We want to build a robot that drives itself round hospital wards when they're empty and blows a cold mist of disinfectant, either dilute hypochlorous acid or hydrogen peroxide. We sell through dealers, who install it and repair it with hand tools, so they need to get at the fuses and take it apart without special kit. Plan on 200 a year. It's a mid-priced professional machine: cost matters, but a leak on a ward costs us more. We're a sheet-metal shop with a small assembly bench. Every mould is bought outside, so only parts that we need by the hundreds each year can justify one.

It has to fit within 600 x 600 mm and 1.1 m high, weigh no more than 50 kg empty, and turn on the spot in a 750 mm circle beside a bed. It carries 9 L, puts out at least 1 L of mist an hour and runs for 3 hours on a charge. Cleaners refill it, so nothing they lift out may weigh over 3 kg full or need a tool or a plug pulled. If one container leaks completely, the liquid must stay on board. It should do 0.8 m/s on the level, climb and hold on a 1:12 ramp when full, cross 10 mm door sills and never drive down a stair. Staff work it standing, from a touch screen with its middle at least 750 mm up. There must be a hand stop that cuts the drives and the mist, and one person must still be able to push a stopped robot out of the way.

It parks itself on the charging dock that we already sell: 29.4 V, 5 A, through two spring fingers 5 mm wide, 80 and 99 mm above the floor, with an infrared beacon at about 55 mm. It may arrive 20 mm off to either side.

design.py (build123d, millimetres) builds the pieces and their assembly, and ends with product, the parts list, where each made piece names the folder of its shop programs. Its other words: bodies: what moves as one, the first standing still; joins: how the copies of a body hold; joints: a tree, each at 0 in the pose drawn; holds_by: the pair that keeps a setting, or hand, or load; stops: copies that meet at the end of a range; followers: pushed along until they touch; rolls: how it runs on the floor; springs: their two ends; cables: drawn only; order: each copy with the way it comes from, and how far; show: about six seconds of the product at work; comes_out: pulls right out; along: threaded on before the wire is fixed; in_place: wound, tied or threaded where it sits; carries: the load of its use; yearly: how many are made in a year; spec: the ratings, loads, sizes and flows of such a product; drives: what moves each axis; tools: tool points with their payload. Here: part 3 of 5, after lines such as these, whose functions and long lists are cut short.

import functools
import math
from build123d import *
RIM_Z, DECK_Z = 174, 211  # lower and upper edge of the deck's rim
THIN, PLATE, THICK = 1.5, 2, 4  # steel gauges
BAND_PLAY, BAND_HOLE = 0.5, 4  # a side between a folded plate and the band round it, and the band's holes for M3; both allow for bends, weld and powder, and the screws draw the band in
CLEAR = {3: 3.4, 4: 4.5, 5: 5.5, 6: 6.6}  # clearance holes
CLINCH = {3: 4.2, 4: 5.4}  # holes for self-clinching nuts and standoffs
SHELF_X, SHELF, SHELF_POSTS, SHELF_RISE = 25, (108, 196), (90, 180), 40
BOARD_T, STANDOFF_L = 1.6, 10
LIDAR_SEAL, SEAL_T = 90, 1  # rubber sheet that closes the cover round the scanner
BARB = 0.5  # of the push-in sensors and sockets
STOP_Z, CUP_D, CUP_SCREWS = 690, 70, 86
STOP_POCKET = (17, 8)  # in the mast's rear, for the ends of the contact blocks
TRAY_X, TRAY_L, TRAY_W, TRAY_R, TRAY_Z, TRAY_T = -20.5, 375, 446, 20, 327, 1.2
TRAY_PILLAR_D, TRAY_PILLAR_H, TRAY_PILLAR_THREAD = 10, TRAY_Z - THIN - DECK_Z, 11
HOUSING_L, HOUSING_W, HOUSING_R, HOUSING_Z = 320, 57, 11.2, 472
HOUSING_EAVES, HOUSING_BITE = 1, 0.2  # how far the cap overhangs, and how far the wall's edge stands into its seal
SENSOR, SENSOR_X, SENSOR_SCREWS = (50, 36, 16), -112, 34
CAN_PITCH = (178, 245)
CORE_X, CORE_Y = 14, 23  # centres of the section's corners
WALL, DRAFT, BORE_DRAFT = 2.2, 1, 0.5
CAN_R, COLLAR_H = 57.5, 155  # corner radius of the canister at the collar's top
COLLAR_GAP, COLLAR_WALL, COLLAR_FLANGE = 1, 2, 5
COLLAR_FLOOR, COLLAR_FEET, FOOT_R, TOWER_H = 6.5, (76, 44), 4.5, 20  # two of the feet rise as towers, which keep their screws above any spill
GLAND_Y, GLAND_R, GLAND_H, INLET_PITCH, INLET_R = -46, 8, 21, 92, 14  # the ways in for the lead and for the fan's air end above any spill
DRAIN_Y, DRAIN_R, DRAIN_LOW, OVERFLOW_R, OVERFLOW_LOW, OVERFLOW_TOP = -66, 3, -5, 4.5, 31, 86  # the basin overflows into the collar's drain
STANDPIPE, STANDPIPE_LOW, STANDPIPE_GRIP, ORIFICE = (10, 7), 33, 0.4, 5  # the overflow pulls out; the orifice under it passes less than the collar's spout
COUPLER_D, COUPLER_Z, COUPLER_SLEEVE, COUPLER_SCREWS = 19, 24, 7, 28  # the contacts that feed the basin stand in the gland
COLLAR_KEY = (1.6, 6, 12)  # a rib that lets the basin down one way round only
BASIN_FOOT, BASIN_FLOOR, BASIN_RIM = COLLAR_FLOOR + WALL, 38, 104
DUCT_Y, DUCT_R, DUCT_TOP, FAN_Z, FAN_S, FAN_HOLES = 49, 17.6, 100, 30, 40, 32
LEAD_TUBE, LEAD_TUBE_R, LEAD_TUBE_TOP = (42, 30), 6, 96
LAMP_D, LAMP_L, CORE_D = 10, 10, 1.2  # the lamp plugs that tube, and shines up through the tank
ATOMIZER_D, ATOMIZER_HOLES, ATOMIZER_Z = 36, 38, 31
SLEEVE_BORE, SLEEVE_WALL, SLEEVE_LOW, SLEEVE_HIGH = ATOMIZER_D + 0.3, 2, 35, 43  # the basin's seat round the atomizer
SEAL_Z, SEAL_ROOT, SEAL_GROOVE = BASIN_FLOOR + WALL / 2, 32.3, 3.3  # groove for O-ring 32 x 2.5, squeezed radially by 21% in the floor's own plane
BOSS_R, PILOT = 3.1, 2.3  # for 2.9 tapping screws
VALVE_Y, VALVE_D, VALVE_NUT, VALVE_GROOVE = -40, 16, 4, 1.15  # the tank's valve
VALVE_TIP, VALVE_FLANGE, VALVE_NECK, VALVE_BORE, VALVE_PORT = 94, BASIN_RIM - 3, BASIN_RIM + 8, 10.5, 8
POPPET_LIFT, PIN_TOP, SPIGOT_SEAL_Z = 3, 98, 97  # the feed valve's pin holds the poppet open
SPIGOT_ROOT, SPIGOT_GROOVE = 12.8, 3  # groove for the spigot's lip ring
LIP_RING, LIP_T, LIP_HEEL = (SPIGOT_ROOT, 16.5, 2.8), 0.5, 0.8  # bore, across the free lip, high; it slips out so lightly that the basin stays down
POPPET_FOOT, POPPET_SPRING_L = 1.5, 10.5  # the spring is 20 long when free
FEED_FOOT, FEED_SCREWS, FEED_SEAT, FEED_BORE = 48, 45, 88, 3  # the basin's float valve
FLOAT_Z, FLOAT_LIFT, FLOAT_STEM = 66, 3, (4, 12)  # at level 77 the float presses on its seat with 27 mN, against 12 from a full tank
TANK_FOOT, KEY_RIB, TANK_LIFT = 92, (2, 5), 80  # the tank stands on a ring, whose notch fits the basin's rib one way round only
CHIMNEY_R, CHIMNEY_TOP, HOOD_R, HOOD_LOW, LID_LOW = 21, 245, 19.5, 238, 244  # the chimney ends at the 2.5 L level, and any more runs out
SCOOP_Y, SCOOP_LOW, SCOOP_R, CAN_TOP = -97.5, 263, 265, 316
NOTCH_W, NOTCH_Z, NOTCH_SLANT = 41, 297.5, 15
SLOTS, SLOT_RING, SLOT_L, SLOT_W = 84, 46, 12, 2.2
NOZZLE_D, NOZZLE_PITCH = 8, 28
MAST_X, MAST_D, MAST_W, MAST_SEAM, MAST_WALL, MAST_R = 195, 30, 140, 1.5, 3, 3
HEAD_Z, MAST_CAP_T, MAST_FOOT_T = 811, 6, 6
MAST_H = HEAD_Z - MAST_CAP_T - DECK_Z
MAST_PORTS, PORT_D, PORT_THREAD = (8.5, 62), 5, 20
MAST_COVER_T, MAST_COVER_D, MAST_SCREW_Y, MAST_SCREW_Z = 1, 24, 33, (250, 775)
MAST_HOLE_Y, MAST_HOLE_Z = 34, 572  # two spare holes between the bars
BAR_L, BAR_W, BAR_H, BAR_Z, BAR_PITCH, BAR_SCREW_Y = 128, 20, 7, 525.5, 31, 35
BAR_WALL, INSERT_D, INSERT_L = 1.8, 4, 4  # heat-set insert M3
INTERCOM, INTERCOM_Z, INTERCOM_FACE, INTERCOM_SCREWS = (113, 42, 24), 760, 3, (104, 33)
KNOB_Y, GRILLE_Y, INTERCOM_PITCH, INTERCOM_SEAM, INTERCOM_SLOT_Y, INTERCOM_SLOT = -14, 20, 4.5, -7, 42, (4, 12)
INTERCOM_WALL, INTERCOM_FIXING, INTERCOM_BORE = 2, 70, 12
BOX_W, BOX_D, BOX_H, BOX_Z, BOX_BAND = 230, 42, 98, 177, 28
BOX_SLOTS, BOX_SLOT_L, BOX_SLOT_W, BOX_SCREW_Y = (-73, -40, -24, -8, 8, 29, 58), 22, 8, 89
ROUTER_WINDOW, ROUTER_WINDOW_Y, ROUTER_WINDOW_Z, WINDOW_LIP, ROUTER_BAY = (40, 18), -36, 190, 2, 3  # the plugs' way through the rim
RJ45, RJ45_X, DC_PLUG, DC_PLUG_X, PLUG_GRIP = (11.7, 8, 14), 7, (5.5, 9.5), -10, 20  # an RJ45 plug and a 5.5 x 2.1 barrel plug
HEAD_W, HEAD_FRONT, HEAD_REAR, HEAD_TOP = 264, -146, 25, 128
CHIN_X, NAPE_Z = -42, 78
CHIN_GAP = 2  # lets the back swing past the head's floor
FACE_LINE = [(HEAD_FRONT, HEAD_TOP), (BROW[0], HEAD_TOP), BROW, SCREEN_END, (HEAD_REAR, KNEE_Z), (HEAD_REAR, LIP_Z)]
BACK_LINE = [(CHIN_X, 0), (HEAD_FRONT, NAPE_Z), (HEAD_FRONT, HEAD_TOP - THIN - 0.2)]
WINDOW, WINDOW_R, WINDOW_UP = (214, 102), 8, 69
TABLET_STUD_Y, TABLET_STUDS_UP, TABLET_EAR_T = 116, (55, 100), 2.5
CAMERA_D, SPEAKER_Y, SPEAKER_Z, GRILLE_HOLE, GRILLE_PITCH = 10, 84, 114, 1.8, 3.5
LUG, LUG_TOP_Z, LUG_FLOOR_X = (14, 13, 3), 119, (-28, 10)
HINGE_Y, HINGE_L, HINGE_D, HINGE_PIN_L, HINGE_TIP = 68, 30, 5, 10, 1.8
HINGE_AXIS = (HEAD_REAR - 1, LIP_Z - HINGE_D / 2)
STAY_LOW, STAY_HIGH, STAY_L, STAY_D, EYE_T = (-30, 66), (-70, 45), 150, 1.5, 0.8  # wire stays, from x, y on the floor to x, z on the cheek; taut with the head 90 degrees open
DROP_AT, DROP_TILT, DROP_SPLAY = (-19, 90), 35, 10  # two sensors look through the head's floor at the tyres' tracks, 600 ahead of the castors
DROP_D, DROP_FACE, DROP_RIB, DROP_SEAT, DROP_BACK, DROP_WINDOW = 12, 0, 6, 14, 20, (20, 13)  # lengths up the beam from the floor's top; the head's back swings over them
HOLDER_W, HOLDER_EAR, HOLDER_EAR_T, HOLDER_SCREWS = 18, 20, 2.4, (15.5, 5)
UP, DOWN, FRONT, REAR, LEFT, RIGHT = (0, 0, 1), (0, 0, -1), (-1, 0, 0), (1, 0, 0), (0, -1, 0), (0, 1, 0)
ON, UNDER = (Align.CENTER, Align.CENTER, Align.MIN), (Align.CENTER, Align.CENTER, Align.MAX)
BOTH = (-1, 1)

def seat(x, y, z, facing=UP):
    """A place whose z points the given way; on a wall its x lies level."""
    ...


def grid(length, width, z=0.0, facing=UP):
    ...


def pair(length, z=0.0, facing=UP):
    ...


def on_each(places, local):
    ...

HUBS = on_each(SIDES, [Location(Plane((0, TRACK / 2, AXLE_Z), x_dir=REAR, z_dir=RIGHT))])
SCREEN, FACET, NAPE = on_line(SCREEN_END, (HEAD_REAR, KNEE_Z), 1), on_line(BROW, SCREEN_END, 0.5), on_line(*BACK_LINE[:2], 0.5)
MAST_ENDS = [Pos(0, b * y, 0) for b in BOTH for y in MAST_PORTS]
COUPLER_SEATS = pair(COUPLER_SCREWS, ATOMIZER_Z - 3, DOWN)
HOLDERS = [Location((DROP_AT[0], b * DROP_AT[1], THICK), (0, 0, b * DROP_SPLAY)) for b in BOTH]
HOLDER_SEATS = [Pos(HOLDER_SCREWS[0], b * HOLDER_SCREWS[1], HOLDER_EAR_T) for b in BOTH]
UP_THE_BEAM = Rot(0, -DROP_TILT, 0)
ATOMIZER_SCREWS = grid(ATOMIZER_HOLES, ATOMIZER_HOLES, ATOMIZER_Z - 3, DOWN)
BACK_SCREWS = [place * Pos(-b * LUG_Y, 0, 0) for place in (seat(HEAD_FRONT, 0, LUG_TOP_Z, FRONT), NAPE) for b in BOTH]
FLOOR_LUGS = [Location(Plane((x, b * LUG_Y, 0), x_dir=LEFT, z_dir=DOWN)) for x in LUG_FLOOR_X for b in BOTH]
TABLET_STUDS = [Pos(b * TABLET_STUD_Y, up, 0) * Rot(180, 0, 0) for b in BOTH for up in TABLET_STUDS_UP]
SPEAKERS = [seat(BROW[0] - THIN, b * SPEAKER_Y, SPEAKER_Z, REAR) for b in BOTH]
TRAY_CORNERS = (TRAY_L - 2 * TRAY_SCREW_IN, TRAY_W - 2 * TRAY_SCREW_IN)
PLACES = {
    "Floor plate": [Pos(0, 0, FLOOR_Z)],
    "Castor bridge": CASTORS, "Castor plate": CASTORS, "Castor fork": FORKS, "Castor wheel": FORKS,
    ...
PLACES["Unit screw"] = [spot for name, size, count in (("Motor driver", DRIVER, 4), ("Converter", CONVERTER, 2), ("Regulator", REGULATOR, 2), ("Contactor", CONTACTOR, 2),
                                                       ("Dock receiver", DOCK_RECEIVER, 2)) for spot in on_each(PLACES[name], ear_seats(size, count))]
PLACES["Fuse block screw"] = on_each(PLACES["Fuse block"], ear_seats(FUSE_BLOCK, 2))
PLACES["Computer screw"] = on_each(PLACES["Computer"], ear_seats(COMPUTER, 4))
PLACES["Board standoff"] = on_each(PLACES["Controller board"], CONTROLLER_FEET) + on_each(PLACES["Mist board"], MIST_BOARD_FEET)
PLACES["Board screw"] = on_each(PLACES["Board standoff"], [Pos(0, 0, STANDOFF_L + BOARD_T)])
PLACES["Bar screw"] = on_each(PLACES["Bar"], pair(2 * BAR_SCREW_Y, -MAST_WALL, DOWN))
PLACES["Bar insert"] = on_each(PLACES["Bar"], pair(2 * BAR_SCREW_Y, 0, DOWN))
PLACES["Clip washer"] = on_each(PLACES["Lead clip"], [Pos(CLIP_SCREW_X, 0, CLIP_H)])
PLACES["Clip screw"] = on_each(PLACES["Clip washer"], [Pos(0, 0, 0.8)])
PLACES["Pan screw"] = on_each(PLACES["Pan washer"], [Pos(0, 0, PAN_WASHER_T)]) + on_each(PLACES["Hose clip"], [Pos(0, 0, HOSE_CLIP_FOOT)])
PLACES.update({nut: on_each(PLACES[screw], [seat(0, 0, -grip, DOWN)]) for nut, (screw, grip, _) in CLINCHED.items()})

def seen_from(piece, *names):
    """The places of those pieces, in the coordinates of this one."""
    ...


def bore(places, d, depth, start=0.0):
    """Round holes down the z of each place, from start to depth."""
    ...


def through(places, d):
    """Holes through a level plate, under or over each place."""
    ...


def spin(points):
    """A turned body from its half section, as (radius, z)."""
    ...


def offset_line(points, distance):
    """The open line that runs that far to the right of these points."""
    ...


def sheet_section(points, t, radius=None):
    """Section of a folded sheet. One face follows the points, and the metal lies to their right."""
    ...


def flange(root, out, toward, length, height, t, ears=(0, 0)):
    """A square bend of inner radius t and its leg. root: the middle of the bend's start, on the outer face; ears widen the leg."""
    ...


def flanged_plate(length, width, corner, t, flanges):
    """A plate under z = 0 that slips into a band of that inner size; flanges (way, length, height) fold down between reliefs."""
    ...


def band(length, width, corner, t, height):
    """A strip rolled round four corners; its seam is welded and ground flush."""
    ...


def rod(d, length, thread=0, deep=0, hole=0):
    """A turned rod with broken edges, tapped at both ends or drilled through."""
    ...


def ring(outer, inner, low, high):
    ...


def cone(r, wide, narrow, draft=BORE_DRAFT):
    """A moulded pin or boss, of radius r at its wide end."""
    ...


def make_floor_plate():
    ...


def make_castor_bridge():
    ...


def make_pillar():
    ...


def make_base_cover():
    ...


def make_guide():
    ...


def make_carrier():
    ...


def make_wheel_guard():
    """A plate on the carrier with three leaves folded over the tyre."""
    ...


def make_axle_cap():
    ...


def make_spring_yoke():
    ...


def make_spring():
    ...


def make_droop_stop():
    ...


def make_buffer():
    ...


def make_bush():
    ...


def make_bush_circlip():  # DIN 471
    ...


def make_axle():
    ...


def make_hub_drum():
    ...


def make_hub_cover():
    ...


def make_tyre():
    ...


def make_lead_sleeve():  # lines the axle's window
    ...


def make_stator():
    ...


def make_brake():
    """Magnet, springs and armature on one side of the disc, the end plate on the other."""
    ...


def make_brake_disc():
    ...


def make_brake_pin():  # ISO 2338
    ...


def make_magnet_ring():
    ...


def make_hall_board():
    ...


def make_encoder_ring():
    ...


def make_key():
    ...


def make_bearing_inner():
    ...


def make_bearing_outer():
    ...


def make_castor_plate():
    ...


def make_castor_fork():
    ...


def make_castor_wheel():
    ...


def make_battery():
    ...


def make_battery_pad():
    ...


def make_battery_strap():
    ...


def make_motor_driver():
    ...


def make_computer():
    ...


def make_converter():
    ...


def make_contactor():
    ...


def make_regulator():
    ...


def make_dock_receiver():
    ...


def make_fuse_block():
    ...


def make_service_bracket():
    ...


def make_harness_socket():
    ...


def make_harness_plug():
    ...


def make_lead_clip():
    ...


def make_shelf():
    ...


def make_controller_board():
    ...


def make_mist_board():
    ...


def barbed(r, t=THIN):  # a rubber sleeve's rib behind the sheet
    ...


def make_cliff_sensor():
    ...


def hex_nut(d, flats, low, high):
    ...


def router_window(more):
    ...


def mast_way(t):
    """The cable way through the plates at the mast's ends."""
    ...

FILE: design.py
def make_tray_lid():
    with BuildPart() as lid:
        with BuildSketch():
            RectangleRounded(TRAY_L - 2 * TRAY_T, TRAY_W - 2 * TRAY_T, TRAY_R - TRAY_T)
            with GridLocations(*CAN_PITCH, 2, 2):
                add(can_section(can_radius(TRAY_Z - DECK_Z) + COLLAR_GAP + COLLAR_WALL + 0.5), mode=Mode.SUBTRACT)
            SlotOverall(120, 30, mode=Mode.SUBTRACT)  # cable way
        extrude(amount=-THIN)
        through(grid(*TRAY_CORNERS), CLEAR[4])
    return lid.part


def make_tray_pillar():
    return rod(TRAY_PILLAR_D, TRAY_PILLAR_H, 4, TRAY_PILLAR_THREAD)


def make_housing_wall():
    with BuildPart() as wall:
        add(band(HOUSING_L, HOUSING_W, HOUSING_R, TRAY_T, HOUSING_Z + HOUSING_BITE - TRAY_Z))
        bore(seen_from("Tray lid", "Housing screw"), BAND_HOLE, TRAY_T)
    return wall.part


def make_housing_lid():
    with BuildPart() as lid:
        add(flanged_plate(HOUSING_L - 2 * TRAY_T, HOUSING_W - 2 * TRAY_T, HOUSING_R - TRAY_T, THIN, [(way, 30, 15) for way in (FRONT, REAR)]))
        bore(seen_from("Housing lid", "Housing screw"), CLINCH[3], TRAY_T + BAND_PLAY + THIN)
        through(seen_from("Housing lid", "Sensor screw"), CLEAR[3])
        through(seen_from("Housing lid", "Humidity sensor"), 12)
        through(seen_from("Housing lid", "Board standoff")[4:], CLINCH[3])
    return lid.part


def housing_top(t, lead_hole):
    with BuildPart() as top:
        with BuildSketch():
            RectangleRounded(HOUSING_L + 2 * HOUSING_EAVES, HOUSING_W + 2 * HOUSING_EAVES, HOUSING_R + HOUSING_EAVES)
        extrude(amount=t)
        through(seen_from("Housing lid", "Sensor screw"), CLEAR[3])
        through(seen_from("Housing lid", "Humidity sensor"), lead_hole)
    return top.part


def make_housing_seal():  # it hugs the sensor's lead
    return housing_top(SEAL_T, 3)


def make_housing_cap():
    return housing_top(THIN, 8)


def make_humidity_sensor():
    with BuildPart() as sensor:
        Box(*SENSOR, align=ON)
        chamfer(sensor.edges().group_by(Axis.Z)[-1], 1)
        with Locations((0, 0, SENSOR[2])):
            with GridLocations(6, 0, 6, 1):
                Box(2, 24, 1.5, align=UNDER, mode=Mode.SUBTRACT)  # air slits
        bore([seat(-SENSOR[0] / 2, b * 13, 9, FRONT) for b in BOTH], 5, 1.5)  # its own case screws
        bore(pair(SENSOR_SCREWS, 0, DOWN), 3, 6.5)
    return sensor.part


# ================================================================ mist canister
def can_radius(z):
    """Corner radius of the canister's outside at that height."""
    return CAN_R - (COLLAR_H - z) * math.tan(math.radians(DRAFT))


def can_section(r):
    with BuildSketch() as section:
        RectangleRounded(2 * (CORE_X + r), 2 * (CORE_Y + r), r)
    return section.sketch


def can_body(r, wide, narrow, draft=DRAFT):
    """A body of the canister's section, with corner radius r at its wide end."""
    with BuildPart() as body:
        with BuildSketch(Plane((0, 0, wide), x_dir=REAR, z_dir=UP if narrow > wide else DOWN)):
            add(can_section(r))
        extrude(amount=abs(narrow - wide), taper=draft)
    return body.part


@functools.cache
def crown(drop):
    """All that lies more than drop under the canister's top: a scoop that rises inboard, with a finger notch."""
    top, floor, lean = CAN_TOP - drop, NOTCH_Z - drop, math.tan(math.radians(NOTCH_SLANT))
    foot = NOTCH_W / 2 + drop * math.tan(math.radians(45 - NOTCH_SLANT / 2))
    shoulder = foot + (top - floor) * lean
    with BuildPart() as solid:
        with BuildSketch(Plane.XZ) as outline:
            Polygon((-120, 0), (120, 0), (120, top), (shoulder, top), (foot, floor), (-foot, floor), (-shoulder, top), (-120, top), align=None)
            fillet(outline.vertices().filter_by(lambda v: abs(abs(v.X) - shoulder) < 0.01), 9 - drop)
            fillet(outline.vertices().filter_by(lambda v: abs(abs(v.X) - foot) < 0.01), 3 + drop)
        extrude(amount=120, both=True)
        with Locations(Location((0, SCOOP_Y, SCOOP_LOW + SCOOP_R), (0, 90, 0))):
            Cylinder(SCOOP_R + drop, 300, rotation=(0, 0, 180), mode=Mode.SUBTRACT)
    return solid.part


def collar_room():
    with BuildPart() as room:
        add(can_body(can_radius(COLLAR_H) + COLLAR_GAP, COLLAR_H, BASIN_FOOT))
        fillet(room.edges().group_by(Axis.Z)[0], 0.8)
    return room.part


def collar_pipes():
    """The lead's gland and the two air inlets: the place and bore radius of each."""
    return [(Pos(0, GLAND_Y, 0), GLAND_R), *[(spot, INLET_R) for spot in pair(INLET_PITCH)]]


def make_collar():
    under = COLLAR_H - COLLAR_WALL
    with BuildPart() as collar:
        add(can_body(can_radius(under) + COLLAR_GAP + COLLAR_WALL, under, COLLAR_FLOOR))
        fillet(collar.edges().group_by(Axis.Z)[0], 2.8)
        extrude(Plane.XY.offset(under) * can_section(CAN_R + COLLAR_GAP + COLLAR_WALL + COLLAR_FLANGE), amount=COLLAR_WALL)
        add(collar_room(), mode=Mode.SUBTRACT)
        for spot in grid(*COLLAR_FEET):
            add(spot * cone(FOOT_R, COLLAR_FLOOR, 0, DRAFT))
            add(spot * cone(CLEAR[4] / 2 + 0.2, 0, COLLAR_FLOOR), mode=Mode.SUBTRACT)
        for spot in grid(*COLLAR_FEET)[1:3]:
            add(spot * cone(FOOT_R, BASIN_FOOT, TOWER_H, DRAFT))
            add(spot * cone(CLEAR[4] / 2 + 0.2, 0, TOWER_H), mode=Mode.SUBTRACT)
        for spot, r in collar_pipes():
            add(spot * cone(r + 1.8, BASIN_FOOT, GLAND_H, DRAFT))
            add(spot * cone(r, COLLAR_FLOOR, GLAND_H, DRAFT), mode=Mode.SUBTRACT)
        with BuildSketch(Plane.XY.offset(BASIN_FOOT)):  # the rib that keys the basin
            with Locations((0, CORE_Y + can_radius(BASIN_FOOT) + COLLAR_GAP + COLLAR_WALL / 2)):
                Rectangle(*COLLAR_KEY[:2], align=(Align.CENTER, Align.MAX))
        extrude(amount=COLLAR_KEY[2], taper=BORE_DRAFT)
        add(Pos(0, DRAIN_Y, 0) * cone(DRAIN_R + 1.9, COLLAR_FLOOR, DRAIN_LOW, DRAFT))  # spout
        add(Pos(0, DRAIN_Y, 0) * cone(DRAIN_R + 0.25, BASIN_FOOT, DRAIN_LOW, DRAFT), mode=Mode.SUBTRACT)
    return collar.part


def basin_pipes():
    """Air duct and lamp tube: the place, bore radius and top of each."""
    return [(Pos(0, DUCT_Y, 0), DUCT_R, DUCT_TOP), (Pos(*LEAD_TUBE, 0), LEAD_TUBE_R, LEAD_TUBE_TOP)]


def make_basin():
    floor = BASIN_FLOOR + WALL
    with BuildPart() as basin:
        add(can_body(can_radius(BASIN_RIM), BASIN_RIM, BASIN_FOOT))
        add(can_body(can_radius(BASIN_RIM) - WALL, BASIN_RIM, floor), mode=Mode.SUBTRACT)
        add(can_body(can_radius(BASIN_FOOT) - 1.6, BASIN_FOOT, BASIN_FLOOR, BORE_DRAFT), mode=Mode.SUBTRACT)  # dry bay
        with BuildSketch(Plane.YZ.shift_origin((0, 0, BASIN_FOOT))):  # notches in the foot, for spills
            Trapezoid(40, 8, 80, align=(Align.CENTER, Align.MIN))
        extrude(amount=CAN_R + CORE_X, both=True, mode=Mode.SUBTRACT)
        with BuildSketch(Plane.XZ.shift_origin((0, 0, BASIN_FOOT))):  # and one for the collar's rib
            Trapezoid(COLLAR_KEY[0] + 8, COLLAR_KEY[2] + 1, 80, align=(Align.CENTER, Align.MIN))
        extrude(amount=-CAN_R - CORE_Y, mode=Mode.SUBTRACT)
        with BuildSketch(Plane.XY.offset(floor)):  # the rib that keys the tank
            with Locations((CORE_X + can_radius(floor) - 0.1, 0)):
                Rectangle(KEY_RIB[1] + WALL, KEY_RIB[0], align=(Align.MAX, Align.CENTER))
        extrude(amount=BASIN_RIM - 1 - floor, taper=BORE_DRAFT)
        add(Pos(0, DUCT_Y, 0) * cone(DUCT_R + 1.7, BASIN_FLOOR, FAN_Z))
        add(Pos(0, DRAIN_Y, 0) * cone(OVERFLOW_R + 1.7, BASIN_FLOOR, OVERFLOW_LOW))
        add(Pos(0, DRAIN_Y, 0) * cone((STANDPIPE[0] - STANDPIPE_GRIP) / 2, floor, STANDPIPE_LOW), mode=Mode.SUBTRACT)  # the standpipe's socket
        add(Pos(0, DRAIN_Y, 0) * cone(STANDPIPE[0] / 2 + 0.4, floor, floor - 1, 45), mode=Mode.SUBTRACT)
        add(Pos(0, DRAIN_Y, 0) * cone(ORIFICE / 2, STANDPIPE_LOW, OVERFLOW_LOW), mode=Mode.SUBTRACT)
        for root, end in ((BASIN_FLOOR, SLEEVE_LOW), (floor, SLEEVE_HIGH)):  # the atomizer's sleeve
            add(cone(SLEEVE_BORE / 2 + SLEEVE_WALL, root, end, DRAFT))
        for spot, r, top in basin_pipes():
            add(spot * cone(r + 1.7, floor, top, DRAFT))
            add(spot * cone(r, FAN_Z, top, DRAFT), mode=Mode.SUBTRACT)
        for spots, low in ((grid(ATOMIZER_HOLES, ATOMIZER_HOLES) + on_each([Pos(0, GLAND_Y, 0)], pair(COUPLER_SCREWS)), ATOMIZER_Z),
                           (on_each([Pos(0, DUCT_Y, 0)], grid(FAN_HOLES, FAN_HOLES)), FAN_Z)):
            for spot in spots:
                add(spot * cone(BOSS_R + 1.1, BASIN_FLOOR, low, 2))
                add(spot * cone(PILOT / 2 + 0.03, low, BASIN_FLOOR + 0.4), mode=Mode.SUBTRACT)
        for spot in on_each([Pos(0, VALVE_Y, 0)], pair(FEED_SCREWS)):
            add(spot * cone(BOSS_R + 0.3, floor, FEED_FOOT, 2))
            add(spot * cone(PILOT / 2 + 0.03, FEED_FOOT, floor - 0.4), mode=Mode.SUBTRACT)
        add(cone(SLEEVE_BORE / 2, SLEEVE_LOW, SLEEVE_HIGH), mode=Mode.SUBTRACT)
        add(cone(SLEEVE_BORE / 2 + 0.7, SLEEVE_LOW, BASIN_FLOOR, 20), mode=Mode.SUBTRACT)  # lead-in for the O-ring
    return basin.part


def make_basin_socket():  # its sleeve plugs the gland
    r, low = COUPLER_D / 2, GLAND_H - COUPLER_SLEEVE
    return spin([(0, low), (GLAND_R - 0.8, low), (GLAND_R, low + 0.8), (GLAND_R, GLAND_H), (r, GLAND_H), (r, COUPLER_Z - 1), (r - 1, COUPLER_Z), (0, COUPLER_Z)])


def make_basin_plug():  # its ring contacts meet the socket's spring pins
    with BuildPart() as contacts:
        with BuildSketch(Plane.XY.offset(ATOMIZER_Z)):
            SlotCenterToCenter(COUPLER_SCREWS, 8)
        extrude(amount=-3)
        with Locations((0, 0, ATOMIZER_Z)):
            Cylinder(COUPLER_D / 2, ATOMIZER_Z - COUPLER_Z, align=UNDER)
        bore(COUPLER_SEATS, CLEAR[3], 3)
    return contacts.part


def make_lamp():
    r = LAMP_D / 2
    return spin([(0, -LAMP_L), (r - 0.8, -LAMP_L), (r, 0.8 - LAMP_L), (r, 0), (r + 1.5, 0), (r + 1.5, 2), (r - 1, 4), (0, 5)])


def make_duckbill():  # lets the overflow out, and keeps the fan's air in
    r = OVERFLOW_R + 1.5
    return spin([(r, 6), (r + 1.2, 6), (r + 1.2, -1.2), (1.2, -12), (0, -12), (0, -10.5), (r, -0.5)])


def tank_room():
    with BuildPart() as room:
        add(can_body(can_radius(CAN_TOP + 4) - WALL, CAN_TOP + 4, BASIN_RIM + WALL))
        fillet(room.edges().group_by(Axis.Z)[0], 1)
    return room.part


def make_tank():
    floor, lip = BASIN_RIM + WALL, can_radius(BASIN_RIM) - WALL - 0.3
    with BuildPart() as foot:  # sits in the basin, and stands 2 below the valve
        add(can_body(lip, BASIN_RIM, TANK_FOOT))
        add(can_body(lip - 1.8, TANK_FOOT, BASIN_RIM, BORE_DRAFT), mode=Mode.SUBTRACT)
        with BuildSketch(Plane.YZ.shift_origin((0, 0, TANK_FOOT))):
            Trapezoid(KEY_RIB[0] + 6, BASIN_RIM - TANK_FOOT, 80, align=(Align.CENTER, Align.MIN))
        extrude(amount=CORE_X + CAN_R, mode=Mode.SUBTRACT)
    with BuildPart() as tank:
        add(can_body(can_radius(CAN_TOP + 2), CAN_TOP + 2, BASIN_RIM))
        add(crown(WALL), mode=Mode.INTERSECT)
        add(tank_room(), mode=Mode.SUBTRACT)
        add(foot.part)
        add(cone(CHIMNEY_R, floor, CHIMNEY_TOP, DRAFT))
        add(cone(CHIMNEY_R - WALL, BASIN_RIM, CHIMNEY_TOP, DRAFT), mode=Mode.SUBTRACT)
        bore([Pos(0, VALVE_Y, floor)], VALVE_D + 0.4, WALL)
    return tank.part


def slot_places():
    """Evenly round the lid, each slot square to the rim; none where the notch's walls cross the ring."""
    path = can_section(SLOT_RING).wire()
    start = path.param_at_point((0, -CORE_Y - SLOT_RING, 0))
    places = []
    for k in range(SLOTS):
        u = (start + k / SLOTS) % 1
        spot, along = path @ u, path % u
        if spot.Y < 0 or not NOTCH_W / 2 - 6 < abs(spot.X) < NOTCH_W / 2 + 12:
            places.append(Location((spot.X, spot.Y), math.degrees(math.atan2(along.Y, along.X))))
    return places


def make_canister_lid():
    lip = can_radius(SCOOP_LOW) - WALL - 0.3
    with BuildPart() as under:  # locating lip, and the hood over the chimney
        with BuildSketch(Plane.XY.offset(LID_LOW)):
            add(can_section(lip))
            add(can_section(lip - 1.6), mode=Mode.SUBTRACT)
        extrude(amount=CAN_TOP - LID_LOW)
        add(Pos(0, 0, -3) * crown(WALL), mode=Mode.SUBTRACT)
        add(cone(HOOD_R + 2, NOTCH_Z, HOOD_LOW))
        add(cone(HOOD_R, HOOD_LOW, NOTCH_Z + 1), mode=Mode.SUBTRACT)
        add(crown(WALL / 2), mode=Mode.INTERSECT)
    with BuildPart() as lid:
        add(can_body(can_radius(CAN_TOP + 2), CAN_TOP + 2, LID_LOW))
        add(crown(0), mode=Mode.INTERSECT)
        add(crown(WALL), mode=Mode.SUBTRACT)
        with BuildSketch(Plane.XY.offset(LID_LOW)):
            with Locations(*slot_places()):
                Rectangle(SLOT_W, SLOT_L)
            with GridLocations(NOZZLE_PITCH, 0, 2, 1):
                Circle(NOZZLE_D / 2)
        extrude(amount=CAN_TOP, mode=Mode.SUBTRACT)
        add(under.part)
    return lid.part


def make_atomizer_holder():
    with BuildPart() as holder:
        with Locations((0, 0, ATOMIZER_Z)):
            Cylinder(22, 15, align=UNDER)  # holds the oscillator board
        with BuildSketch(Plane.XY.offset(ATOMIZER_Z)):
            RectangleRounded(ATOMIZER_HOLES + 9, ATOMIZER_HOLES + 9, 4.5)
        extrude(amount=-3)
        bore(ATOMIZER_SCREWS, CLEAR[3], 3)
    return holder.part


def make_atomizer_head():
    r, top, flange_top, low, high = ATOMIZER_D / 2, BASIN_FLOOR + 6, SLEEVE_LOW - 0.5, SEAL_Z - SEAL_GROOVE / 2, SEAL_Z + SEAL_GROOVE / 2
    with BuildPart() as head:
        add(spin([(0, ATOMIZER_Z), (22.5, ATOMIZER_Z), (22.5, flange_top), (r, flange_top), (r, top - 1), (r - 1, top), (10, top), (10, top - 3), (0, top - 3)]))
        add(ring(ATOMIZER_D, SEAL_ROOT, low, high), mode=Mode.SUBTRACT)
        with Locations(*[(b * 7, 12, top) for b in BOTH]):  # level probe
            Cylinder(1.25, 20, align=ON)
        with Locations((0, 12, top + 20)):
            Box(17, 3, 3)
    return head.part


def make_piezo_disc():
    with BuildPart() as disc:
        with Locations((0, 0, BASIN_FLOOR + 3)):
            Cylinder(10, 1.2, align=ON)
    return disc.part


def make_fan_frame():
    with BuildPart() as frame:
        with BuildSketch():
            RectangleRounded(FAN_S, FAN_S, 3.4)
            Circle(18.7, mode=Mode.SUBTRACT)
        extrude(amount=10)
        Cylinder(10.5, 2, align=ON)
        Cylinder(1.5, 7, align=ON)
        with PolarLocations(14.6, 3, start_angle=90):
            Box(9.6, 3, 2, align=ON)  # struts
        bore(grid(FAN_HOLES, FAN_HOLES, 10), 3.5, 10)
    return frame.part


def make_fan_rotor():
    with BuildPart() as rotor:
        add(spin([(1.53, 2.3), (10.5, 2.3), (10.5, 9.5), (0, 9.5), (0, 7.1), (1.53, 7.1)]))
        with Locations((0, 0, 6)):
            with PolarLocations(13.4, 7):
                Box(8.4, 9, 0.8, rotation=(38, 0, 0))
    return rotor.part


def make_tank_valve():
    r, port, inside = VALVE_D / 2, VALVE_PORT / 2, VALVE_BORE / 2
    with BuildPart() as valve:
        add(spin([(port, VALVE_NECK), (r - 0.5, VALVE_NECK), (r, VALVE_NECK - 0.5), (r, BASIN_RIM), (13, BASIN_RIM), (13, VALVE_FLANGE), (r - 0.05, VALVE_FLANGE),
                  (r - 0.05, VALVE_TIP + 0.8), (r - 0.8, VALVE_TIP), (inside, VALVE_TIP), (inside, VALVE_NECK - 2), (port, VALVE_NECK - 2)]))
        add(ring(22, 18, BASIN_RIM - VALVE_GROOVE, BASIN_RIM), mode=Mode.SUBTRACT)  # groove for O-ring 18 x 1.5
        add(ring(VALVE_D, SPIGOT_ROOT, SPIGOT_SEAL_Z - SPIGOT_GROOVE / 2, SPIGOT_SEAL_Z + SPIGOT_GROOVE / 2), mode=Mode.SUBTRACT)
    return valve.part


def make_spigot_seal():
    """Its lip points down, so the liquid's head presses it on the socket."""
    root, tip, top = [size / 2 for size in LIP_RING]
    heel, fork = VALVE_D / 2 - LIP_T / 2, top - LIP_HEEL
    return spin([(root, -top), (root + LIP_T, -top), (root + LIP_T, fork), (heel - LIP_T, fork), (tip - LIP_T, -top), (tip, LIP_T / 2 - top), (heel, fork), (heel, top), (root, top)])


def make_poppet():
    head = VALVE_NECK + POPPET_LIFT
    with BuildPart() as poppet:
        with Locations((0, 0, head)):
            Cylinder(VALVE_PORT / 2 + 2, 2, align=ON)
        with Locations(Pos(0, 0, PIN_TOP), Location((0, 0, PIN_TOP), (0, 0, 90))):  # a cross of fins guides it, and its feet carry the spring
            Box(VALVE_PORT - 0.3, 1, head - PIN_TOP, align=ON)
            Box(VALVE_BORE - 0.3, 1, POPPET_FOOT, align=ON)
    return poppet.part


def make_poppet_spring():
    return ring(10, 9, 0, POPPET_SPRING_L)


def make_feed_valve():
    r, floor, guide = VALVE_D / 2, VALVE_TIP - 2, FLOAT_Z - FLOAT_STEM[1] + FLOAT_LIFT + 1
    with BuildPart() as valve:
        add(spin([(0, floor), (r, floor), (r, VALVE_FLANGE - 1.5), (r + 1, VALVE_FLANGE - 0.5), (r + 2, VALVE_FLANGE - 0.5), (r + 2, floor - 1),
                  (17, floor - 1), (17, FEED_FOOT), (15.4, FEED_FOOT), (15.4, FLOAT_Z - 2), (11, FLOAT_Z - 2), (11, FLOAT_Z), (15.4, FLOAT_Z), (15.4, FEED_SEAT + 1.5), (0, FEED_SEAT + 1.5)]))
        with Locations((0, 0, floor)):  # the pin stands on a bridge over the bore
            Box(FEED_BORE + 4, 2.5, FEED_BORE + 1.5, align=ON)
            Cylinder(1.2, PIN_TOP - floor, align=ON)
            Box(FEED_BORE + 0.4, FEED_BORE, FEED_BORE, align=ON, mode=Mode.SUBTRACT)
        with Locations((0, 0, guide)):  # a bar that guides the float's stem
            Box(FLOAT_STEM[0] + 4, 32, 3, align=ON)
            Cylinder(FLOAT_STEM[0] / 2 + 0.15, 3, align=ON, mode=Mode.SUBTRACT)
        with BuildSketch(Plane.XY.offset(FEED_FOOT)):  # ears
            SlotCenterToCenter(FEED_SCREWS, 8)
            Circle(15.4, mode=Mode.SUBTRACT)
        extrude(amount=2)
        bore(pair(FEED_SCREWS, FEED_FOOT + 2), CLEAR[3], 2)
        with Locations((0, 0, FEED_SEAT)):  # the seat, on the float's axis
            Cone(FEED_BORE / 2 + 0.5, FEED_BORE, 2, align=ON)
            Cylinder(FEED_BORE / 2, floor - FEED_SEAT, align=ON, mode=Mode.SUBTRACT)
        with Locations((0, 0, FLOAT_Z + 3)):
            with PolarLocations(16, 4):
                Box(6, 12, FEED_SEAT - FLOAT_Z - 3, align=ON, mode=Mode.SUBTRACT)  # windows of the float's cage
    return valve.part


def make_float():
    pad, r, tip = FEED_SEAT - FLOAT_LIFT, FLOAT_STEM[0] / 2, FLOAT_Z - FLOAT_STEM[1]
    return spin([(0, tip), (r, tip), (r, FLOAT_Z), (15, FLOAT_Z), (15, pad - 2), (4, pad - 1), (4, pad), (0, pad)])


# ================================================================ mast
def mast_section():
    """One of the two extrusions, on the side of +y: a box with two screw ports."""
    width, middle = (MAST_W - MAST_SEAM) / 2, (MAST_W + MAST_SEAM) / 4
    with BuildSketch() as void:
        with Locations((0, middle)):
            RectangleRounded(MAST_D - 2 * MAST_WALL, width - 2 * MAST_WALL, 1)
        for y, way in zip(MAST_PORTS, BOTH):
            with Locations((0, y + way * 5)):
                SlotCenterToCenter(10, 2 * PORT_D + 1, rotation=90, mode=Mode.SUBTRACT)
    with BuildSketch() as section:
        with Locations((0, middle)):
            RectangleRounded(MAST_D, width, MAST_R)
        add(void.sketch, mode=Mode.SUBTRACT)
        with Locations(*[(0, y) for y in MAST_PORTS]):
            Circle(PORT_D / 2, mode=Mode.SUBTRACT)
    return section.sketch


def mast_holes():
    """Holes in the walls of the profile at +y: place on the outside, diameter, whether tapped."""
    own = lambda *names: [spot.position for spot in seen_from("Mast", *names) if spot.position.Y > 0]
    front, rear = (lambda p: seat(-MAST_D / 2, p.Y, p.Z, FRONT)), (lambda p: seat(MAST_D / 2, p.Y, p.Z, REAR))
    return [*((front(p), 3, True) for p in own("Mast cover screw")), *((rear(p), 3, True) for p in own("Intercom screw", "Cup screw")),
            *((front(p), 8, False) for p in own("Bar screw")), *((rear(p), CLEAR[3], False) for p in own("Bar screw")),
            *((rear(Vector(0, GRILLE_Y, z - DECK_Z)), INTERCOM_BORE, False) for z in (INTERCOM_Z, STOP_Z)), (rear(Vector(0, MAST_HOLE_Y, MAST_HOLE_Z - DECK_Z)), 3, False)]


def make_mast_right():
    with BuildPart() as profile:
        extrude(mast_section(), amount=MAST_H)
        bore([seat(0, y, z, way) for y in MAST_PORTS for z, way in ((0, DOWN), (MAST_H, UP))], 6, PORT_THREAD)
        for spot, d, _ in mast_holes():
            bore([spot], d, MAST_WALL)
        bore([seat(MAST_D / 2, 0, STOP_Z - DECK_Z, REAR)], *STOP_POCKET)
    return profile.part


def make_mast_left():
    with BuildPart() as profile:
        add(mirror(make_mast_right(), Plane.XZ, mode=Mode.PRIVATE))
    return profile.part


def make_mast_cover():
    front, side = -MAST_D / 2 - MAST_COVER_T, MAST_W / 2 + MAST_COVER_T
    with BuildPart() as cover:
        extrude(sheet_section([(front + MAST_COVER_D, -side), (front, -side), (front, side), (front + MAST_COVER_D, side)], MAST_COVER_T, 2), amount=MAST_H, dir=UP)
        bore(seen_from("Mast", "Mast cover screw"), CLEAR[3], MAST_COVER_T)
    return cover.part


def make_mast_cap():
    with BuildPart() as cap:
        with BuildSketch():
            RectangleRounded(MAST_D + 2, MAST_W + 8, 3)
        extrude(amount=-MAST_CAP_T)
        through(MAST_ENDS, CLEAR[6])
        add(mast_way(MAST_CAP_T), mode=Mode.SUBTRACT)
    return cap.part


def bar_skin(wall):
    with BuildPart() as skin:
        with BuildSketch():
            SlotOverall(BAR_L - 2 * wall, BAR_W - 2 * wall)
        extrude(amount=BAR_H - wall, taper=3)
        fillet(skin.edges().group_by(Axis.Z)[-1], 3 - wall)
    return skin.part


def make_bar():
    with BuildPart() as bar:
        add(bar_skin(0))
        add(bar_skin(BAR_WALL), mode=Mode.SUBTRACT)
        with Locations(*pair(2 * BAR_SCREW_Y)):  # bosses
            add(cone(INSERT_D, BAR_H - BAR_WALL, 0, DRAFT))
            add(cone(INSERT_D / 2, 0, BAR_H - BAR_WALL), mode=Mode.SUBTRACT)
    return bar.part


def make_intercom_box():
    length, height, depth = INTERCOM[0], INTERCOM[1], INTERCOM[2] - INTERCOM_FACE
    with BuildPart() as box:
        with BuildSketch():
            RectangleRounded(length, height, 3)
        extrude(amount=depth)
        with BuildSketch(Plane.XY.offset(INTERCOM_WALL)):
            Rectangle(length - 2 * INTERCOM_WALL, height - 2 * INTERCOM_WALL)
            with GridLocations(*INTERCOM_SCREWS, 2, 2):  # corner posts
                RectangleRounded(8, 8, 3, mode=Mode.SUBTRACT)
        extrude(amount=depth, mode=Mode.SUBTRACT)
        bore(grid(*INTERCOM_SCREWS, depth), PILOT, 9)
        through(pair(INTERCOM_FIXING), CLEAR[3])
        through([Pos(GRILLE_Y, 0)], INTERCOM_BORE + 7)  # clears the mast's grommet
        with BuildSketch(Plane.XZ.offset(-height / 2)):  # two slots in the top
            with Locations(*[(b * INTERCOM_SLOT_Y, depth) for b in BOTH]):
                SlotOverall(2 * INTERCOM_SLOT[1], INTERCOM_SLOT[0], rotation=90)
        extrude(amount=INTERCOM_WALL, mode=Mode.SUBTRACT)
    return box.part

def make_intercom_plate():
    length, height, t = INTERCOM[0], INTERCOM[1], INTERCOM_FACE
    with BuildPart() as plate:
        with BuildSketch():
            RectangleRounded(length, height, 3)
        extrude(amount=t)
        chamfer(plate.edges().group_by(Axis.Z)[-1], 0.8)
        through(grid(*INTERCOM_SCREWS), CLEAR[3])
        through([Pos(KNOB_Y, 0)], 7.4)
        bore([Pos(KNOB_Y, 0, t)], 17, t - 2)
        through([Pos(GRILLE_Y + INTERCOM_PITCH * i, INTERCOM_PITCH * j) for i in range(-3, 4) for j in range(-3, 4)], 2)
        with Locations((0, INTERCOM_SEAM, t)):  # seam
            Box(length, 0.8, 0.4, align=UNDER, mode=Mode.SUBTRACT)
    return plate.part


def make_microphone():
    with BuildPart() as capsule:
        Cylinder(3, 2.7, align=UNDER)
    return capsule.part


def make_volume_control():
    return spin([(0, -8), (8.5, -8), (8.5, 0), (3.5, 0), (3.5, 4.5), (3, 4.5), (3, 9), (0, 9)])


def make_volume_knob():
    with BuildPart() as knob:
        add(spin([(6.2, 2.5), (7.5, 2.5), (7.2, 9.5), (6.4, 10.3), (0, 10.3), (0, 9), (2.98, 9), (2.98, 4.8), (6.2, 4.8)]))  # pushed on the 6 mm spindle
        with PolarLocations(7.9, 12):
            Cylinder(1, 11, align=ON, mode=Mode.SUBTRACT)
    return knob.part


def make_speaker():
    return spin([(0, -4), (5, -4), (5, -2.4), (7.3, -2.4), (10, -1), (10, 0), (8.4, 0), (4, -1.4), (0, -1)])


def make_router():
    depth, width, height = BOX_D - THIN, BOX_W - 2 * THIN - 0.6, BOX_H - THIN
    with BuildPart() as router:
        Box(depth - 0.3, width, height, align=(Align.MIN, Align.CENTER, Align.MIN))
        chamfer(router.edges().group_by(Axis.Z)[-1], 1.5)
        with Locations((0, 0, DECK_Z - BOX_Z + 4)):  # cooling ribs
            with GridLocations(0, 12, 1, 18):
                Box(8, 7, height, align=ON, mode=Mode.SUBTRACT)
        bore(seen_from("Router", "Router screw"), 4, PLATE + BAND_PLAY + THIN + 8)
        bore(seen_from("Router", "Hood screw"), 4, THIN + 8)
        extrude(seen_from("Router", "Router grommet")[0] * router_window(WINDOW_LIP + 0.5), amount=-ROUTER_BAY, mode=Mode.SUBTRACT)  # its sockets lie in a bay
        with Locations(*seen_from("Router", "Network plug")):
            Box(*RJ45, align=UNDER, mode=Mode.SUBTRACT)
        bore(seen_from("Router", "Router plug"), *DC_PLUG)
    return router.part


def make_network_plug():
    with BuildPart() as jack:
        Box(*RJ45, align=UNDER)
        Box(RJ45[0] + 1.5, RJ45[1] + 2, PLUG_GRIP, align=ON)  # boot
        chamfer(jack.edges().group_by(Axis.Z)[-1], 2)
    return jack.part


def make_router_plug():
    r, length = DC_PLUG[0] / 2, DC_PLUG[1]
    return spin([(0, -length), (r - 0.4, -length), (r, 0.4 - length), (r, 0), (4.5, 0), (4.5, PLUG_GRIP - 6), (2.5, PLUG_GRIP), (0, PLUG_GRIP)])


def make_router_hood():
    front, rear, flat = 2, BOX_D - 2 * THIN, BOX_W - 4 * THIN
    with BuildPart() as hood:
        with BuildSketch(Plane.XY.offset(BOX_H)):
            with Locations((front, 0)):
                Rectangle(rear - front, flat, align=(Align.MIN, Align.CENTER))
                with Locations(*[(0, y) for y in BOX_SLOTS]):
                    SlotOverall(2 * BOX_SLOT_L, BOX_SLOT_W, mode=Mode.SUBTRACT)
                with GridLocations(0, 2 * BOX_SCREW_Y, 1, 2):
                    SlotOverall(2 * BOX_SLOT_L, CLEAR[4], mode=Mode.SUBTRACT)
        extrude(amount=-THIN)
        add(flange((rear, 0, BOX_H), REAR, DOWN, flat - THIN * 2, BOX_BAND, THIN, (2.5, 2.5)))
        for b in BOTH:
            ears = (0, 3 * THIN)[::-b]
            add(flange(((front + rear - THIN) / 2, b * flat / 2, BOX_H), (0, b, 0), DOWN, rear - front - THIN, BOX_H, THIN, ears))
    return hood.part


# ================================================================ head
def make_head_face():
    with BuildPart() as face:
        extrude(Plane.XZ * sheet_section(FACE_LINE, THIN), amount=HEAD_W / 2, both=True)
        with BuildSketch(Plane(SCREEN * Pos(0, WINDOW_UP, 0))):
            RectangleRounded(*WINDOW, WINDOW_R)
        extrude(amount=-THIN, mode=Mode.SUBTRACT)
        bore([FACET], CAMERA_D + 0.2, THIN)
        bore(on_each([SCREEN], TABLET_STUDS), 3, 0, -THIN)
        grille = [Rot(0, 0, 60 * k / max(n, 1)) * Pos(n * GRILLE_PITCH, 0, THIN) for n in range(4) for k in range(max(6 * n, 1))]
        grille = [hole for hole in grille if abs(hole.position.Y) < 2.2 * GRILLE_PITCH]  # the outer ring stops short of the bends
        bore(on_each(SPEAKERS, grille), GRILLE_HOLE, THIN)
    return face.part


def make_head_back():
    with BuildPart() as back:
        extrude(Plane.XZ * sheet_section(BACK_LINE, THIN), amount=HEAD_W / 2, both=True)
        bore(BACK_SCREWS, CLEAR[3], THIN)
    return back.part


def make_head_cheek():
    face, back = offset_line(FACE_LINE, THIN), offset_line(BACK_LINE, THIN)
    chin = back[0][0] + (THICK - back[0][1]) * (back[1][0] - back[0][0]) / (back[1][1] - back[0][1])
    tip = SCREEN * Pos(0, 5, -THIN)
    with BuildPart() as cheek:
        with BuildSketch(Plane.XZ) as outline:
            Polygon((chin, THICK), (tip.position.X, THICK), (tip.position.X, tip.position.Z), *face[3:0:-1], (back[2][0], face[0][1]), back[1], align=None)
            for corner, r in ((face[1], THIN), (face[2], 2 * THIN), (face[3], 2 * THIN), (back[1], THIN)):
                fillet(outline.vertices().sort_by_distance(corner)[0], r)
        extrude(amount=THIN / 2, both=True)
        bore([seat(STAY_HIGH[0], THIN / 2, STAY_HIGH[1], RIGHT)], 3, THIN)  # the stay's stud
    return cheek.part


def make_head_lug():
    with BuildPart() as lug:
        Box(LUG[1], LUG[0], LUG[2], align=UNDER)
        through([Pos()], 3)
    return lug.part


def make_head_floor():
    front, rear = CHIN_X + CHIN_GAP, HEAD_REAR - THICK
    with BuildPart() as floor:
        with BuildSketch():
            with Locations(((front + rear) / 2, 0)):
                RectangleRounded(rear - front, HEAD_W, 1)
        extrude(amount=THICK)
        through(MAST_ENDS, CLEAR[6])
        through(FLOOR_LUGS, CLEAR[3])
        through(seen_from("Head", "Stay screw", "Holder screw"), 3)
        through(seen_from("Head", "Release button"), 12.2)
        add(mast_way(THICK), mode=Mode.SUBTRACT)
        with BuildSketch(*[Plane(holder) for holder in HOLDERS]):  # the drop sensors' windows
            with Locations((THICK / 2 * math.tan(math.radians(DROP_TILT)), 0)):
                SlotOverall(*DROP_WINDOW)
        extrude(amount=-THICK, mode=Mode.SUBTRACT)
    return floor.part


def make_sensor_holder():
    low, high = [(UP_THE_BEAM * Pos(a * HOLDER_W / 2, 0, DROP_SEAT)).position for a in BOTH]
    toe = high.X + (high.Z - HOLDER_EAR_T) * math.tan(math.radians(DROP_TILT))
    with BuildPart() as holder:
        with BuildSketch(Plane.XZ):
            Polygon((low.X, 0), (HOLDER_EAR, 0), (HOLDER_EAR, HOLDER_EAR_T), (toe, HOLDER_EAR_T), (high.X, high.Z), (low.X, low.Z), align=None)
        extrude(amount=HOLDER_W / 2, both=True)
        bore([UP_THE_BEAM], DROP_D, DROP_D, -DROP_SEAT)
        bore([UP_THE_BEAM], DROP_D + 3 * BARB, DROP_D, -DROP_RIB)  # the sensor's rib snaps behind this step
        add(UP_THE_BEAM * cone(DROP_D / 2 + 0.5, DROP_SEAT, DROP_SEAT - 1, 45), mode=Mode.SUBTRACT)
        bore(HOLDER_SEATS, CLEAR[3], HOLDER_EAR_T)
    return holder.part


def make_drop_sensor():
    r = DROP_D / 2
    sleeve = [(x, DROP_SEAT + z) for x, z in barbed(r, DROP_SEAT - DROP_RIB)]
    return spin([(0, DROP_BACK), (r, DROP_BACK), (r + 1.5, DROP_BACK - 1), (r + 1.5, DROP_SEAT), *sleeve, (r, DROP_FACE + 0.8), (r - 0.8, DROP_FACE), (0, DROP_FACE)])


def make_stay_eye():
    with BuildPart() as eye:
        with BuildSketch():
            Circle(3.5)
            Rectangle(7, 3, align=(Align.MIN, Align.CENTER))
            Circle(1.6, mode=Mode.SUBTRACT)
        extrude(amount=EYE_T)
        with Locations(seat(6, 0, 1.5, REAR)):  # the barrel, swaged on the wire
            Cylinder(1.5, 6, align=ON)
    return eye.part


def make_hinge_pin():
    with BuildPart() as half:
        with Locations(Rot(90, 0, 0)):
            Cylinder(HINGE_D / 2, HINGE_L / 2, align=ON)
            Cylinder(1.25, HINGE_PIN_L, align=UNDER)
        with Locations(seat(0, -HINGE_L / 2, 0, LEFT)):
            Sphere(HINGE_TIP)
        with Locations((-1, 0, -HINGE_AXIS[1])):  # flag, welded under the head's floor
            Box(6, HINGE_L / 2, -HINGE_AXIS[1], align=Align.MAX)
    return half.part


def make_hinge_socket():
    with BuildPart() as half:
        with Locations(Rot(-90, 0, 0)):
            Cylinder(HINGE_D / 2, HINGE_L / 2, align=ON)
        with Locations(seat(0, HINGE_L / 2, 0, RIGHT)):
            Sphere(HINGE_TIP)
        with Locations((HEAD_REAR - HINGE_AXIS[0], 0, 0)):  # flag, welded on the lip
            Box(1.2, HINGE_L / 2, 5.5, align=Align.MIN)
        with Locations(Rot(-90, 0, 0)):
            Cylinder(1.3, HINGE_PIN_L + 1, align=ON, mode=Mode.SUBTRACT)
    return half.part


def make_tablet():
    with BuildPart() as tablet:
        with BuildSketch():
            RectangleRounded(WINDOW[0] + 6, WINDOW[1] + 6, WINDOW_R)
        extrude(amount=-8)
        with BuildSketch():
            with Locations(*[(0, up - WINDOW_UP) for up in TABLET_STUDS_UP]):
                SlotCenterToCenter(2 * TABLET_STUD_Y, 9)
        extrude(amount=-TABLET_EAR_T)
        through(on_each([Pos(0, -WINDOW_UP, 0)], TABLET_STUDS), CLEAR[3])
        with BuildSketch():  # bezel
            RectangleRounded(WINDOW[0] - 1, WINDOW[1] - 1, WINDOW_R - 0.5)
            Rectangle(WINDOW[0] - 44, WINDOW[1] - 16, mode=Mode.SUBTRACT)
        extrude(amount=THIN)
    return tablet.part


def make_tablet_glass():
    with BuildPart() as glass:
        Box(WINDOW[0] - 44, WINDOW[1] - 16, THIN, align=ON)
    return glass.part


def make_camera():
    r = CAMERA_D / 2
    return spin([(0, 1.6), (3, 1), (5.5, 2), (7.4, 2), (8, 1.4), (8, 0), (r, 0), (r, -14), (0, -14)])


# ================================================================ standard fasteners
def with_socket(body, top, key):
    with BuildPart() as screw:
        add(body)
        with BuildSketch(Plane.XY.offset(top)):
            RegularPolygon(key / 2, 6, major_radius=False)
        extrude(amount=-0.55 * top, mode=Mode.SUBTRACT)
    return screw.part


def shank(m, length):
    return [(0, -length), (0.39 * m, -length), (m / 2, 0.11 * m - length), (m / 2, 0)]


def button_screw(m, length):  # ISO 7380
    r, top, key = {3: 2.85, 4: 3.8, 5: 4.75, 6: 5.25}[m], 0.55 * m, {3: 2, 4: 2.5, 5: 3, 6: 4}[m]
    return with_socket(spin([*shank(m, length), (r, 0), (r, 0.15 * top), (0.85 * r, 0.55 * top), (0.48 * r, top), (0, top)]), top, key)


def cap_screw(m, length):  # ISO 4762
    r, key = {3: 2.75, 4: 3.5, 5: 4.25, 6: 5}[m], {3: 2.5, 4: 3, 5: 4, 6: 5}[m]
    return with_socket(spin([*shank(m, length), (r, 0), (r, 0.9 * m), (0.9 * r, m), (0, m)]), m, key)


def tapping_screw(length):  # 2.9, pan head
    with BuildPart() as screw:
        add(spin([(0, -length), (0.3, -length), (1.45, 2.3 - length), (1.45, 0), (2.75, 0), (2.75, 1.4), (1.8, 2.4), (0, 2.4)]))
        with Locations((0, 0, 2.4), Location((0, 0, 2.4), (0, 0, 90))):
            Box(3, 0.7, 1.4, align=UNDER, mode=Mode.SUBTRACT)
    return screw.part


def o_ring(inner, cord):
    with BuildPart() as seal:
        Torus((inner + cord) / 2, cord / 2)
    return seal.part


def clinch_nut(m):
    r, high = {3: (3.15, 1.5), 4: (3.95, 2)}[m]
    return spin([(m / 2, -0.9), (CLINCH[m] / 2, -0.9), (CLINCH[m] / 2, 0), (r, 0), (r, high), (m / 2, high)])


def make_castor_nut():  # ISO 7040, M6
    with BuildPart() as nut:
        add(hex_nut(6, 10, 0, 5.2))
        add(spin([(3, 5.2), (4.7, 5.2), (4, 7), (3, 7)]))
    return nut.part


def stud(length):  # M3, pressed in flush
    return spin([(0, 0), (1.5, 0), (1.5, length - 0.35), (1.15, length), (0, length)])


def make_shelf_standoff():
    with BuildPart() as standoff:
        with BuildSketch():
            RegularPolygon(3.5, 6, major_radius=False)
        extrude(amount=SHELF_RISE)
        bore([Pos(0, 0, SHELF_RISE), Rot(180, 0, 0)], 4, 10)
    return standoff.part


def copies(places, piece):
    return [place * piece for place in (PLACES[places] if isinstance(places, str) else places)]


if __name__ == "__main__":
    assembly = Compound(children=[
        *copies("Floor plate", make_floor_plate()),  # Floor plate
        *copies("Castor bridge", make_castor_bridge()),  # Castor bridge
        *copies("Bridge screw", button_screw(4, 8)),  # Bridge screw
        *copies("Castor plate", make_castor_plate()),  # Castor plate
        *copies("Castor fork", make_castor_fork()),  # Castor fork
        *copies("Castor wheel", make_castor_wheel()),  # Castor wheel
        *copies("Castor screw", button_screw(6, 14)),  # Castor screw
        *copies("Castor nut", make_castor_nut()),  # Castor nut
        *copies("Pillar", make_pillar()),  # Pillar
        *copies("Pillar screw", button_screw(6, 16)),  # Pillar screw
        *copies("Guide", make_guide()),  # Guide
        *copies("Guide washer", ring(15, 5.3, 0, 1)),  # Guide washer
        *copies("Guide foot screw", button_screw(5, 12)),  # Guide foot screw
        *copies("Guide top screw", button_screw(5, 12)),  # Guide top screw
        *copies("Guide", make_droop_stop()),  # Droop stop
        *copies("Spring", make_spring()),  # Spring
        *copies("Spring yoke", make_spring_yoke()),  # Spring yoke
        *copies("Spring yoke", make_buffer()),  # Buffer
        *copies("Buffer screw", button_screw(4, 8)),  # Buffer screw
        *copies("Spring peg", cap_screw(6, 8)),  # Spring peg
        *copies("Carrier", make_carrier()),  # Carrier
        *copies("Bush", make_bush()),  # Bush
        *copies("Bush circlip", make_bush_circlip()),  # Bush circlip
        *copies("Carrier", make_wheel_guard()),  # Wheel guard
        *copies("Guard screw", button_screw(4, 8)),  # Guard screw
        *copies("Axle cap", make_axle_cap()),  # Axle cap
        *copies("Cap screw", button_screw(5, 16)),  # Cap screw
        *copies(HUBS, make_axle()),  # Axle
        *copies("Key", make_key()),  # Key
        *copies("Lead sleeve", make_lead_sleeve()),  # Lead sleeve
        *copies(HUBS, make_stator()),  # Stator
        *copies(HUBS, make_hall_board()),  # Hall board
        *copies(HUBS, make_brake()),  # Brake
        *copies(HUBS, make_brake_disc()),  # Brake disc
        *copies("Brake pin", make_brake_pin()),  # Brake pin
        *copies(HUBS, make_magnet_ring()),  # Magnet ring
        *copies(HUBS, make_encoder_ring()),  # Encoder ring
        *copies("Bearing", make_bearing_inner()),  # Bearing inner ring
        *copies("Bearing", make_bearing_outer()),  # Bearing outer ring
        *copies(HUBS, make_hub_drum()),  # Hub drum
        *copies(HUBS, make_hub_cover()),  # Hub cover
        *copies("Hub screw", cap_screw(3, 10)),  # Hub screw
        *copies(HUBS, make_tyre()),  # Tyre
        *copies("Battery pad", make_battery_pad()),  # Battery pad
        *copies("Battery", make_battery()),  # Battery
        *copies("Battery pad", make_battery_strap()),  # Battery strap
        *copies("Strap screw", button_screw(4, 6)),  # Strap screw
        *copies("Motor driver", make_motor_driver()),  # Motor driver
        *copies("Converter", make_converter()),  # Converter
        *copies("Regulator", make_regulator()),  # Regulator
        *copies("Dock receiver", make_dock_receiver()),  # Dock receiver
        *copies("Cliff sensor", make_cliff_sensor()),  # Cliff sensor
        *copies("Contactor", make_contactor()),  # Contactor
        *copies("Fuse block", make_fuse_block()),  # Fuse block
        *copies("Fuse block screw", button_screw(4, 8)),  # Fuse block screw
        *copies("Fuse block nut", clinch_nut(4)),  # Fuse block nut
        *copies("Service bracket", make_service_bracket()),  # Service bracket
        *copies("Bracket screw", button_screw(4, 6)),  # Bracket screw
        *copies("Harness socket", make_harness_socket()),  # Harness socket
        *copies("Harness socket", make_harness_plug()),  # Harness plug
        *copies("Unit screw", button_screw(4, 6)),  # Unit screw
        *copies("Lead clip", make_lead_clip()),  # Lead clip
        *copies("Clip washer", ring(9, 4.3, 0, 0.8)),  # Clip washer
        *copies("Clip screw", button_screw(4, 8)),  # Clip screw
        *copies("Shelf standoff", make_shelf_standoff()),  # Shelf standoff
        *copies("Shelf", make_shelf()),  # Shelf
        *copies("Shelf screw", button_screw(4, 10)),  # Shelf screw
        *copies("Computer", make_computer()),  # Computer
        *copies("Computer screw", button_screw(3, 6)),  # Computer screw
        *copies("Computer nut", clinch_nut(3)),  # Computer nut
        *copies("Board standoff", ring(CLINCH[3], 3, 0, STANDOFF_L)),  # Board standoff
        *copies("Controller board", make_controller_board()),  # Controller board
        *copies("Mist board", make_mist_board()),  # Mist board
        *copies("Board screw", button_screw(3, 6)),  # Board screw
        *copies("Base cover", make_base_cover()),  # Base cover
